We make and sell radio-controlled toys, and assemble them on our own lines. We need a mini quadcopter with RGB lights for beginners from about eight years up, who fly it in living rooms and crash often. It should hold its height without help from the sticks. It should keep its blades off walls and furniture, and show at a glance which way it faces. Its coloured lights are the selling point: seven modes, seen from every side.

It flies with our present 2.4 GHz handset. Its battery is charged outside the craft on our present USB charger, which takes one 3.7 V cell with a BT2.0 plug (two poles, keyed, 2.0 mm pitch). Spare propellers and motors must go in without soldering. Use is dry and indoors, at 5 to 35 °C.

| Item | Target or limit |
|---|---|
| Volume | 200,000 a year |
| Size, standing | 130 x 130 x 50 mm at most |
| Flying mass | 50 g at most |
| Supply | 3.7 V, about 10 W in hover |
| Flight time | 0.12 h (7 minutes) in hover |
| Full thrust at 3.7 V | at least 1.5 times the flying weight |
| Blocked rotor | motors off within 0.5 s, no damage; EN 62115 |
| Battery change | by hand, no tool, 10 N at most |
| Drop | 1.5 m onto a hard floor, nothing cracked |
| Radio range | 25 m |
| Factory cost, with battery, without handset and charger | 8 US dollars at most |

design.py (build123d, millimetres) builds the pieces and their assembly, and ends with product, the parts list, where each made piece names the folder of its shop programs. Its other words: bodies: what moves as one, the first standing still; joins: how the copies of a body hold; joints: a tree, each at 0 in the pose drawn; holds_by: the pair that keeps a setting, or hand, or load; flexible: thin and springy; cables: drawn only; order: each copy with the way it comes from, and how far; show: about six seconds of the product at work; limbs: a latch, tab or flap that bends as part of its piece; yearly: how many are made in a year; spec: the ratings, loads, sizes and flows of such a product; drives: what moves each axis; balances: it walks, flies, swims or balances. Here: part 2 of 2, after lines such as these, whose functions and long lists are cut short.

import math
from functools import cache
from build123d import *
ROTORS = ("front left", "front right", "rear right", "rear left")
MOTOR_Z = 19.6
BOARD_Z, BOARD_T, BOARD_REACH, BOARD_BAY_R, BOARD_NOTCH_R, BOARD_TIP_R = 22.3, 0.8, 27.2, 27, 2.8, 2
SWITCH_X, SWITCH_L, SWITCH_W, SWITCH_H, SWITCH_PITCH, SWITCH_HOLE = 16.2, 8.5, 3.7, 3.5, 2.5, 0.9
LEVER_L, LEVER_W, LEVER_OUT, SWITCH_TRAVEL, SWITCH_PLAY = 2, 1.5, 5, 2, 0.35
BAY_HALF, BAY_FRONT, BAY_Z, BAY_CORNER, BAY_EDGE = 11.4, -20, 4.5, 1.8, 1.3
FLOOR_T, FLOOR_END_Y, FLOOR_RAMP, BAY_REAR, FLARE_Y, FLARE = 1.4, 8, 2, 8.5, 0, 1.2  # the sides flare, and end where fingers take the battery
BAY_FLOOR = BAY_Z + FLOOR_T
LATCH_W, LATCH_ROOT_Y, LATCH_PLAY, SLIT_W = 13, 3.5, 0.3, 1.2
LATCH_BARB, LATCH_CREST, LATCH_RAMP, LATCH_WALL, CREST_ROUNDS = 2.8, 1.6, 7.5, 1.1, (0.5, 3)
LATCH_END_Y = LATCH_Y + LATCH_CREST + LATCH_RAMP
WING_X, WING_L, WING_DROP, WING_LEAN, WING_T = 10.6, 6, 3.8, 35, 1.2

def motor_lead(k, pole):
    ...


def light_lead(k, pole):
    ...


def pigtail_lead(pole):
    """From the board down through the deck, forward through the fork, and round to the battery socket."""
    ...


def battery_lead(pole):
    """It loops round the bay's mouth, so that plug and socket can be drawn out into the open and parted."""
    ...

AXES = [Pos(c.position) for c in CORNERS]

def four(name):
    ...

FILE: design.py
def of_rotor(name, k):
    """The copy at rotor k: A turns clockwise, B anticlockwise."""
    return f"{name} {'AB'[k % 2]}-{k // 2 + 1}"


MOTOR = "coreless motor 7 x 16, shaft 1, 3.7 V, 46000 rpm, 1.1 A, leads 70"
BATTERY = "lithium polymer pouch cell, 3.7 V, 450 mAh, 25 C, 8.8 x 20 x 38 with its protection board, shrink sleeve, leads"
SLIDE_SWITCH = "slide switch SPDT, 8.5 x 3.7, 2 mm travel, lever 5"
FROM_BELOW, FROM_ABOVE = [0, 0, -1], [0, 0, 1]

product = {
    "name": "Mini quadcopter with RGB ring lights",
    "yearly": 200000,
    "pieces": {
        "Frame": {"folder": "frame", "material": "PP", "finish": "translucent white plastic"},
        "Ring cover": {"folder": "ring_cover", "material": "PP", "finish": "translucent white plastic"},
        "Canopy": {"folder": "canopy", "material": "PP", "finish": "#e8780f plastic"},
        "Battery bay": {"folder": "battery_bay", "material": "PP", "finish": "#dcdae0 plastic"},
        "Propeller A": {"folder": "propeller_a", "material": "PP", "finish": "black plastic"},
        "Propeller B": {"folder": "propeller_b", "material": "PP", "finish": "black plastic"},
        "Flight board": {"folder": "flight_board", "material": "FR4", "finish": "green"},
        "Damper": {"folder": "damper", "material": "silicone", "finish": "black rubber"},
        "Sensor foam": {"folder": "sensor_foam", "material": "foam", "finish": "black foam"},
        **{f"Motor {hand}": {"bought": f"{MOTOR}, {way}", "material": "steel, nickel plated", "finish": "nickel", "grams": 2.5} for hand, way in (("A", "clockwise"), ("B", "anticlockwise"))},
        **{f"Motor shaft {hand}": {"bought": f"{MOTOR}, {way}", "material": "stainless steel", "finish": "steel", "grams": 0.15} for hand, way in (("A", "clockwise"), ("B", "anticlockwise"))},
        "LED strip": {"bought": "flexible LED strip 3.5 mm, 8 addressable RGB LEDs 2020, 3.7 V 0.35 W, leads", "material": "polyimide and copper", "finish": "white plastic", "grams": 0.28, "flexible": True},
        "Battery": {"bought": BATTERY, "material": "foil pouch, lithium polymer", "finish": "silver foil", "grams": 11.2},
        "Battery protection": {"bought": BATTERY, "material": "circuit board under polyimide tape", "finish": "yellow tape", "grams": 0.5},
        "Battery socket": {"bought": "BT2.0 battery socket on leads, 2 poles at 2.0 mm, keyed, 9 A", "material": "PA6", "finish": "white plastic", "grams": 0.2},
        "Battery plug": {"bought": "BT2.0 battery plug, 2 poles at 2.0 mm, keyed, 9 A", "material": "PA6", "finish": "white plastic", "grams": 0.2},
        "Motor socket": {"bought": "PicoBlade 53047 socket, 1.25 mm, 2 pins, keyed, 2 A", "material": "PA6", "finish": "ivory plastic", "grams": 0.05},
        "Motor plug": {"bought": "PicoBlade 51021 plug, 1.25 mm, 2 poles, keyed, 2 A", "material": "PA6", "finish": "white plastic", "grams": 0.04},
        "Light socket": {"bought": "PicoBlade 53047 socket, 1.25 mm, 3 pins, keyed, 1 A", "material": "PA6", "finish": "ivory plastic", "grams": 0.07},
        "Light plug": {"bought": "PicoBlade 51021 plug, 1.25 mm, 3 poles, keyed, 1 A", "material": "PA6", "finish": "white plastic", "grams": 0.05},
        "Power switch": {"bought": SLIDE_SWITCH, "material": "zinc steel", "finish": "zinc steel", "grams": 0.24},
        "Switch lever": {"bought": SLIDE_SWITCH, "material": "pom", "finish": "black plastic", "grams": 0.04},
        "Aerial": {"bought": "wire aerial 2.4 GHz, 30 mm", "material": "copper wire in pvc", "finish": "grey plastic", "grams": 0.04},
        "Canopy screw": {"bought": "TAPPING 1.4x5"},
        "Bay screw": {"bought": "TAPPING 1.4x5"},
    },
    "bodies": {"frame": ["Frame-1"], **{f"{name} rotor": [of_rotor("Motor shaft", k), of_rotor("Propeller", k)] for k, name in enumerate(ROTORS)}, "switch lever": ["Switch lever-1"]},
    "joins": [
        *[[of_rotor("Motor", k), "Frame-1", how] for k in range(4) for how in ("press", "snap")],
        *[[of_rotor("Propeller", k), of_rotor("Motor shaft", k), "press"] for k in range(4)],
        *[[copy, "Frame-1", "snap"] for copy in four("Ring cover")],
        *[[copy, other, "snap"] for copy in four("Damper") for other in ("Flight board-1", "Frame-1")],
        *[[copy, "Flight board-1", "solder"] for copy in (*four("Motor socket"), *four("Light socket"), "Power switch-1", "Aerial-1")],
        *[[*pair, "press"] for kind in ("Motor", "Light") for pair in zip(four(f"{kind} plug"), four(f"{kind} socket"))],
        ["Battery plug-1", "Battery socket-1", "press"],
        ["Sensor foam-1", "Flight board-1", "glue"],  # self-adhesive round its edge; the barometer dents its middle
        ["Battery-1", "Battery bay-1", "snap"],  # the latch, which is drawn down by its wings to let go
    ],
    "joints": [
        *[{"name": f"{name} rotor", "type": "hinge", "on": "frame", "moves": f"{name} rotor", "at": [a.position.X, a.position.Y, MOTOR_Z], "axis": [0, 0, 1]} for name, a in zip(ROTORS, AXES)],
        {"name": "power switch", "type": "slide", "on": "frame", "moves": "switch lever", "at": [SWITCH_X, 0, BOARD_Z - SWITCH_H], "axis": [0, 1, 0], "range": [0, SWITCH_TRAVEL], "holds_by": ["Switch lever-1", "Power switch-1"]},
    ],
    "limbs": [{"name": "battery latch", "of": "Battery bay-1", "box": [[-WING_X - 3.5, FLOOR_END_Y + 1.2, 0], [WING_X + 3.5, LATCH_END_Y + 0.5, BAY_FLOOR + LATCH_BARB + 0.3]],
               "at": [0, LATCH_ROOT_Y, BAY_Z + FLOOR_T / 2], "axis": [-1, 0, 0], "range": [0, 11]}],  # the craft is picked up to change its battery
    # Direct drive, 0.76 mN m per ampere, 0.88 ohm. Hover: 27200 rpm, 0.74 A. Full throttle at 3.7 V: 34000 rpm, 1.1 A and 18 g of thrust each, 1.57 times the flying weight in all;
    # 1.3 times with the cell half used and sagging. A blocked motor would draw 4.2 A, so the processor reads its shunt in every PWM pulse and shortens the pulses to hold 1.9 A rms,
    # which gives the peak. When one motor has stayed at that limit for 0.2 s, all four are cut.
    "drives": [{"joint": f"{name} rotor", "by": [of_rotor("Motor", k), of_rotor("Motor shaft", k)], "rated": 0.0008, "peak": 0.0014, "speed": 34000 * 6, "brake": False} for k, name in enumerate(ROTORS)],
    "balances": True,
    # Rails
    #   VBAT  3.7 V, 3.4 A in hover, 4.9 A at full throttle, 8 A with all four motors at their limit: battery (11.2 A, protected), plug and socket (9 A) on 22 AWG silicone leads, J1. Feeds the motors and the switch.
    #   VSW   3.7 V, 0.42 A at most: VBAT through the slide switch SW1 (0.5 A). Feeds the LED strips and the regulator.
    #   +3V0  3.0 V, 35 mA: regulator U5. Feeds processor U1, radio U2, motion sensor U3 and barometer U4, all on the board.
    # Loads
    #   Motors, 1.1 A each and 1.9 A at most: low-side MOSFETs Q1 to Q4 (5 A), shunts R15 to R18, flyback diodes D1 to D4, sockets J2 to J5 (2 A), two 28 AWG leads in each deep spoke.
    #   LED strips, 95 mA each: one processor output each, sockets J6 to J9, three 32 AWG leads (supply, data, ground) through each wire way.
    #   Aerial: soldered in J10, matched to U2.
    # There are no brakes or encoders. The remote's stop button, the processor's watchdog or the switch leaves all four gates pulled low, which cuts the motors.
    "cables": [*[motor_lead(k, pole) for k in range(4) for pole in (0, 1)], *[light_lead(k, pole) for k in range(4) for pole in (0, 1, 2)], *[run(pole) for run in (pigtail_lead, battery_lead) for pole in (0, 1)]],
    "order": [
        {"put": ["Frame-1"]},
        {"put": four("LED strip"), "from": FROM_BELOW, "travel": 25},
        {"put": four("Ring cover"), "from": FROM_BELOW, "travel": 22},
        *[{"put": [of_rotor("Motor", k), of_rotor("Motor shaft", k)], "from": FROM_BELOW, "travel": 27} for k in range(4)],
        {"group": "board", "steps": [
            {"put": ["Flight board-1"]},
            {"put": [*four("Motor socket"), *four("Light socket"), "Aerial-1"], "from": FROM_ABOVE, "travel": 10},
            {"put": ["Power switch-1", "Switch lever-1"], "from": FROM_BELOW, "travel": 12},
            {"put": four("Damper"), "from": FROM_BELOW, "travel": 8},
            {"put": ["Sensor foam-1"], "from": FROM_ABOVE, "travel": 8},
        ]},
        {"put": ["@board"], "from": FROM_ABOVE, "travel": 20},
        {"put": [*four("Motor plug"), *four("Light plug")], "from": FROM_ABOVE, "travel": 10},  # they come crimped on their leads, and were passed up the wire ways with them
        {"put": ["Canopy-1"], "from": FROM_ABOVE, "travel": 25},
        {"put": four("Canopy screw"), "from": FROM_BELOW, "travel": 25},
        {"put": ["Battery bay-1"], "from": FROM_BELOW, "travel": 25},
        {"put": ["Bay screw-1", "Bay screw-2"], "from": FROM_BELOW, "travel": 25},
        {"put": ["Battery socket-1"], "from": FROM_BELOW, "travel": 15},  # it went through the deck on the board's leads, which are now pressed into the fork
        {"put": [of_rotor("Propeller", k) for k in range(4)], "from": FROM_ABOVE, "travel": 12},
        {"put": ["Battery-1", "Battery protection-1"], "from": [0, 1, 0], "travel": 80},
        {"put": ["Battery plug-1"], "from": [0, 1, 0], "travel": 6},  # it hangs on the battery's leads
    ],
    "show": [
        {"move": {"power switch": SWITCH_TRAVEL}, "seconds": 0.3},
        {"move": {"power switch": 0}, "seconds": 0.3},
        {"light": True, "seconds": 0.6},
        {"move": {f"{name} rotor": (-720, 720)[k % 2] for k, name in enumerate(ROTORS)}, "seconds": 1.5},
        {"move": {f"{name} rotor": (-5040, 5040)[k % 2] for k, name in enumerate(ROTORS)}, "seconds": 3.5, "steady": True},
    ],
    "spec": {"size": [114, 114, None], "grams": 46, "volts": 3.7, "watts": 10, "run_hours": 0.12},
}
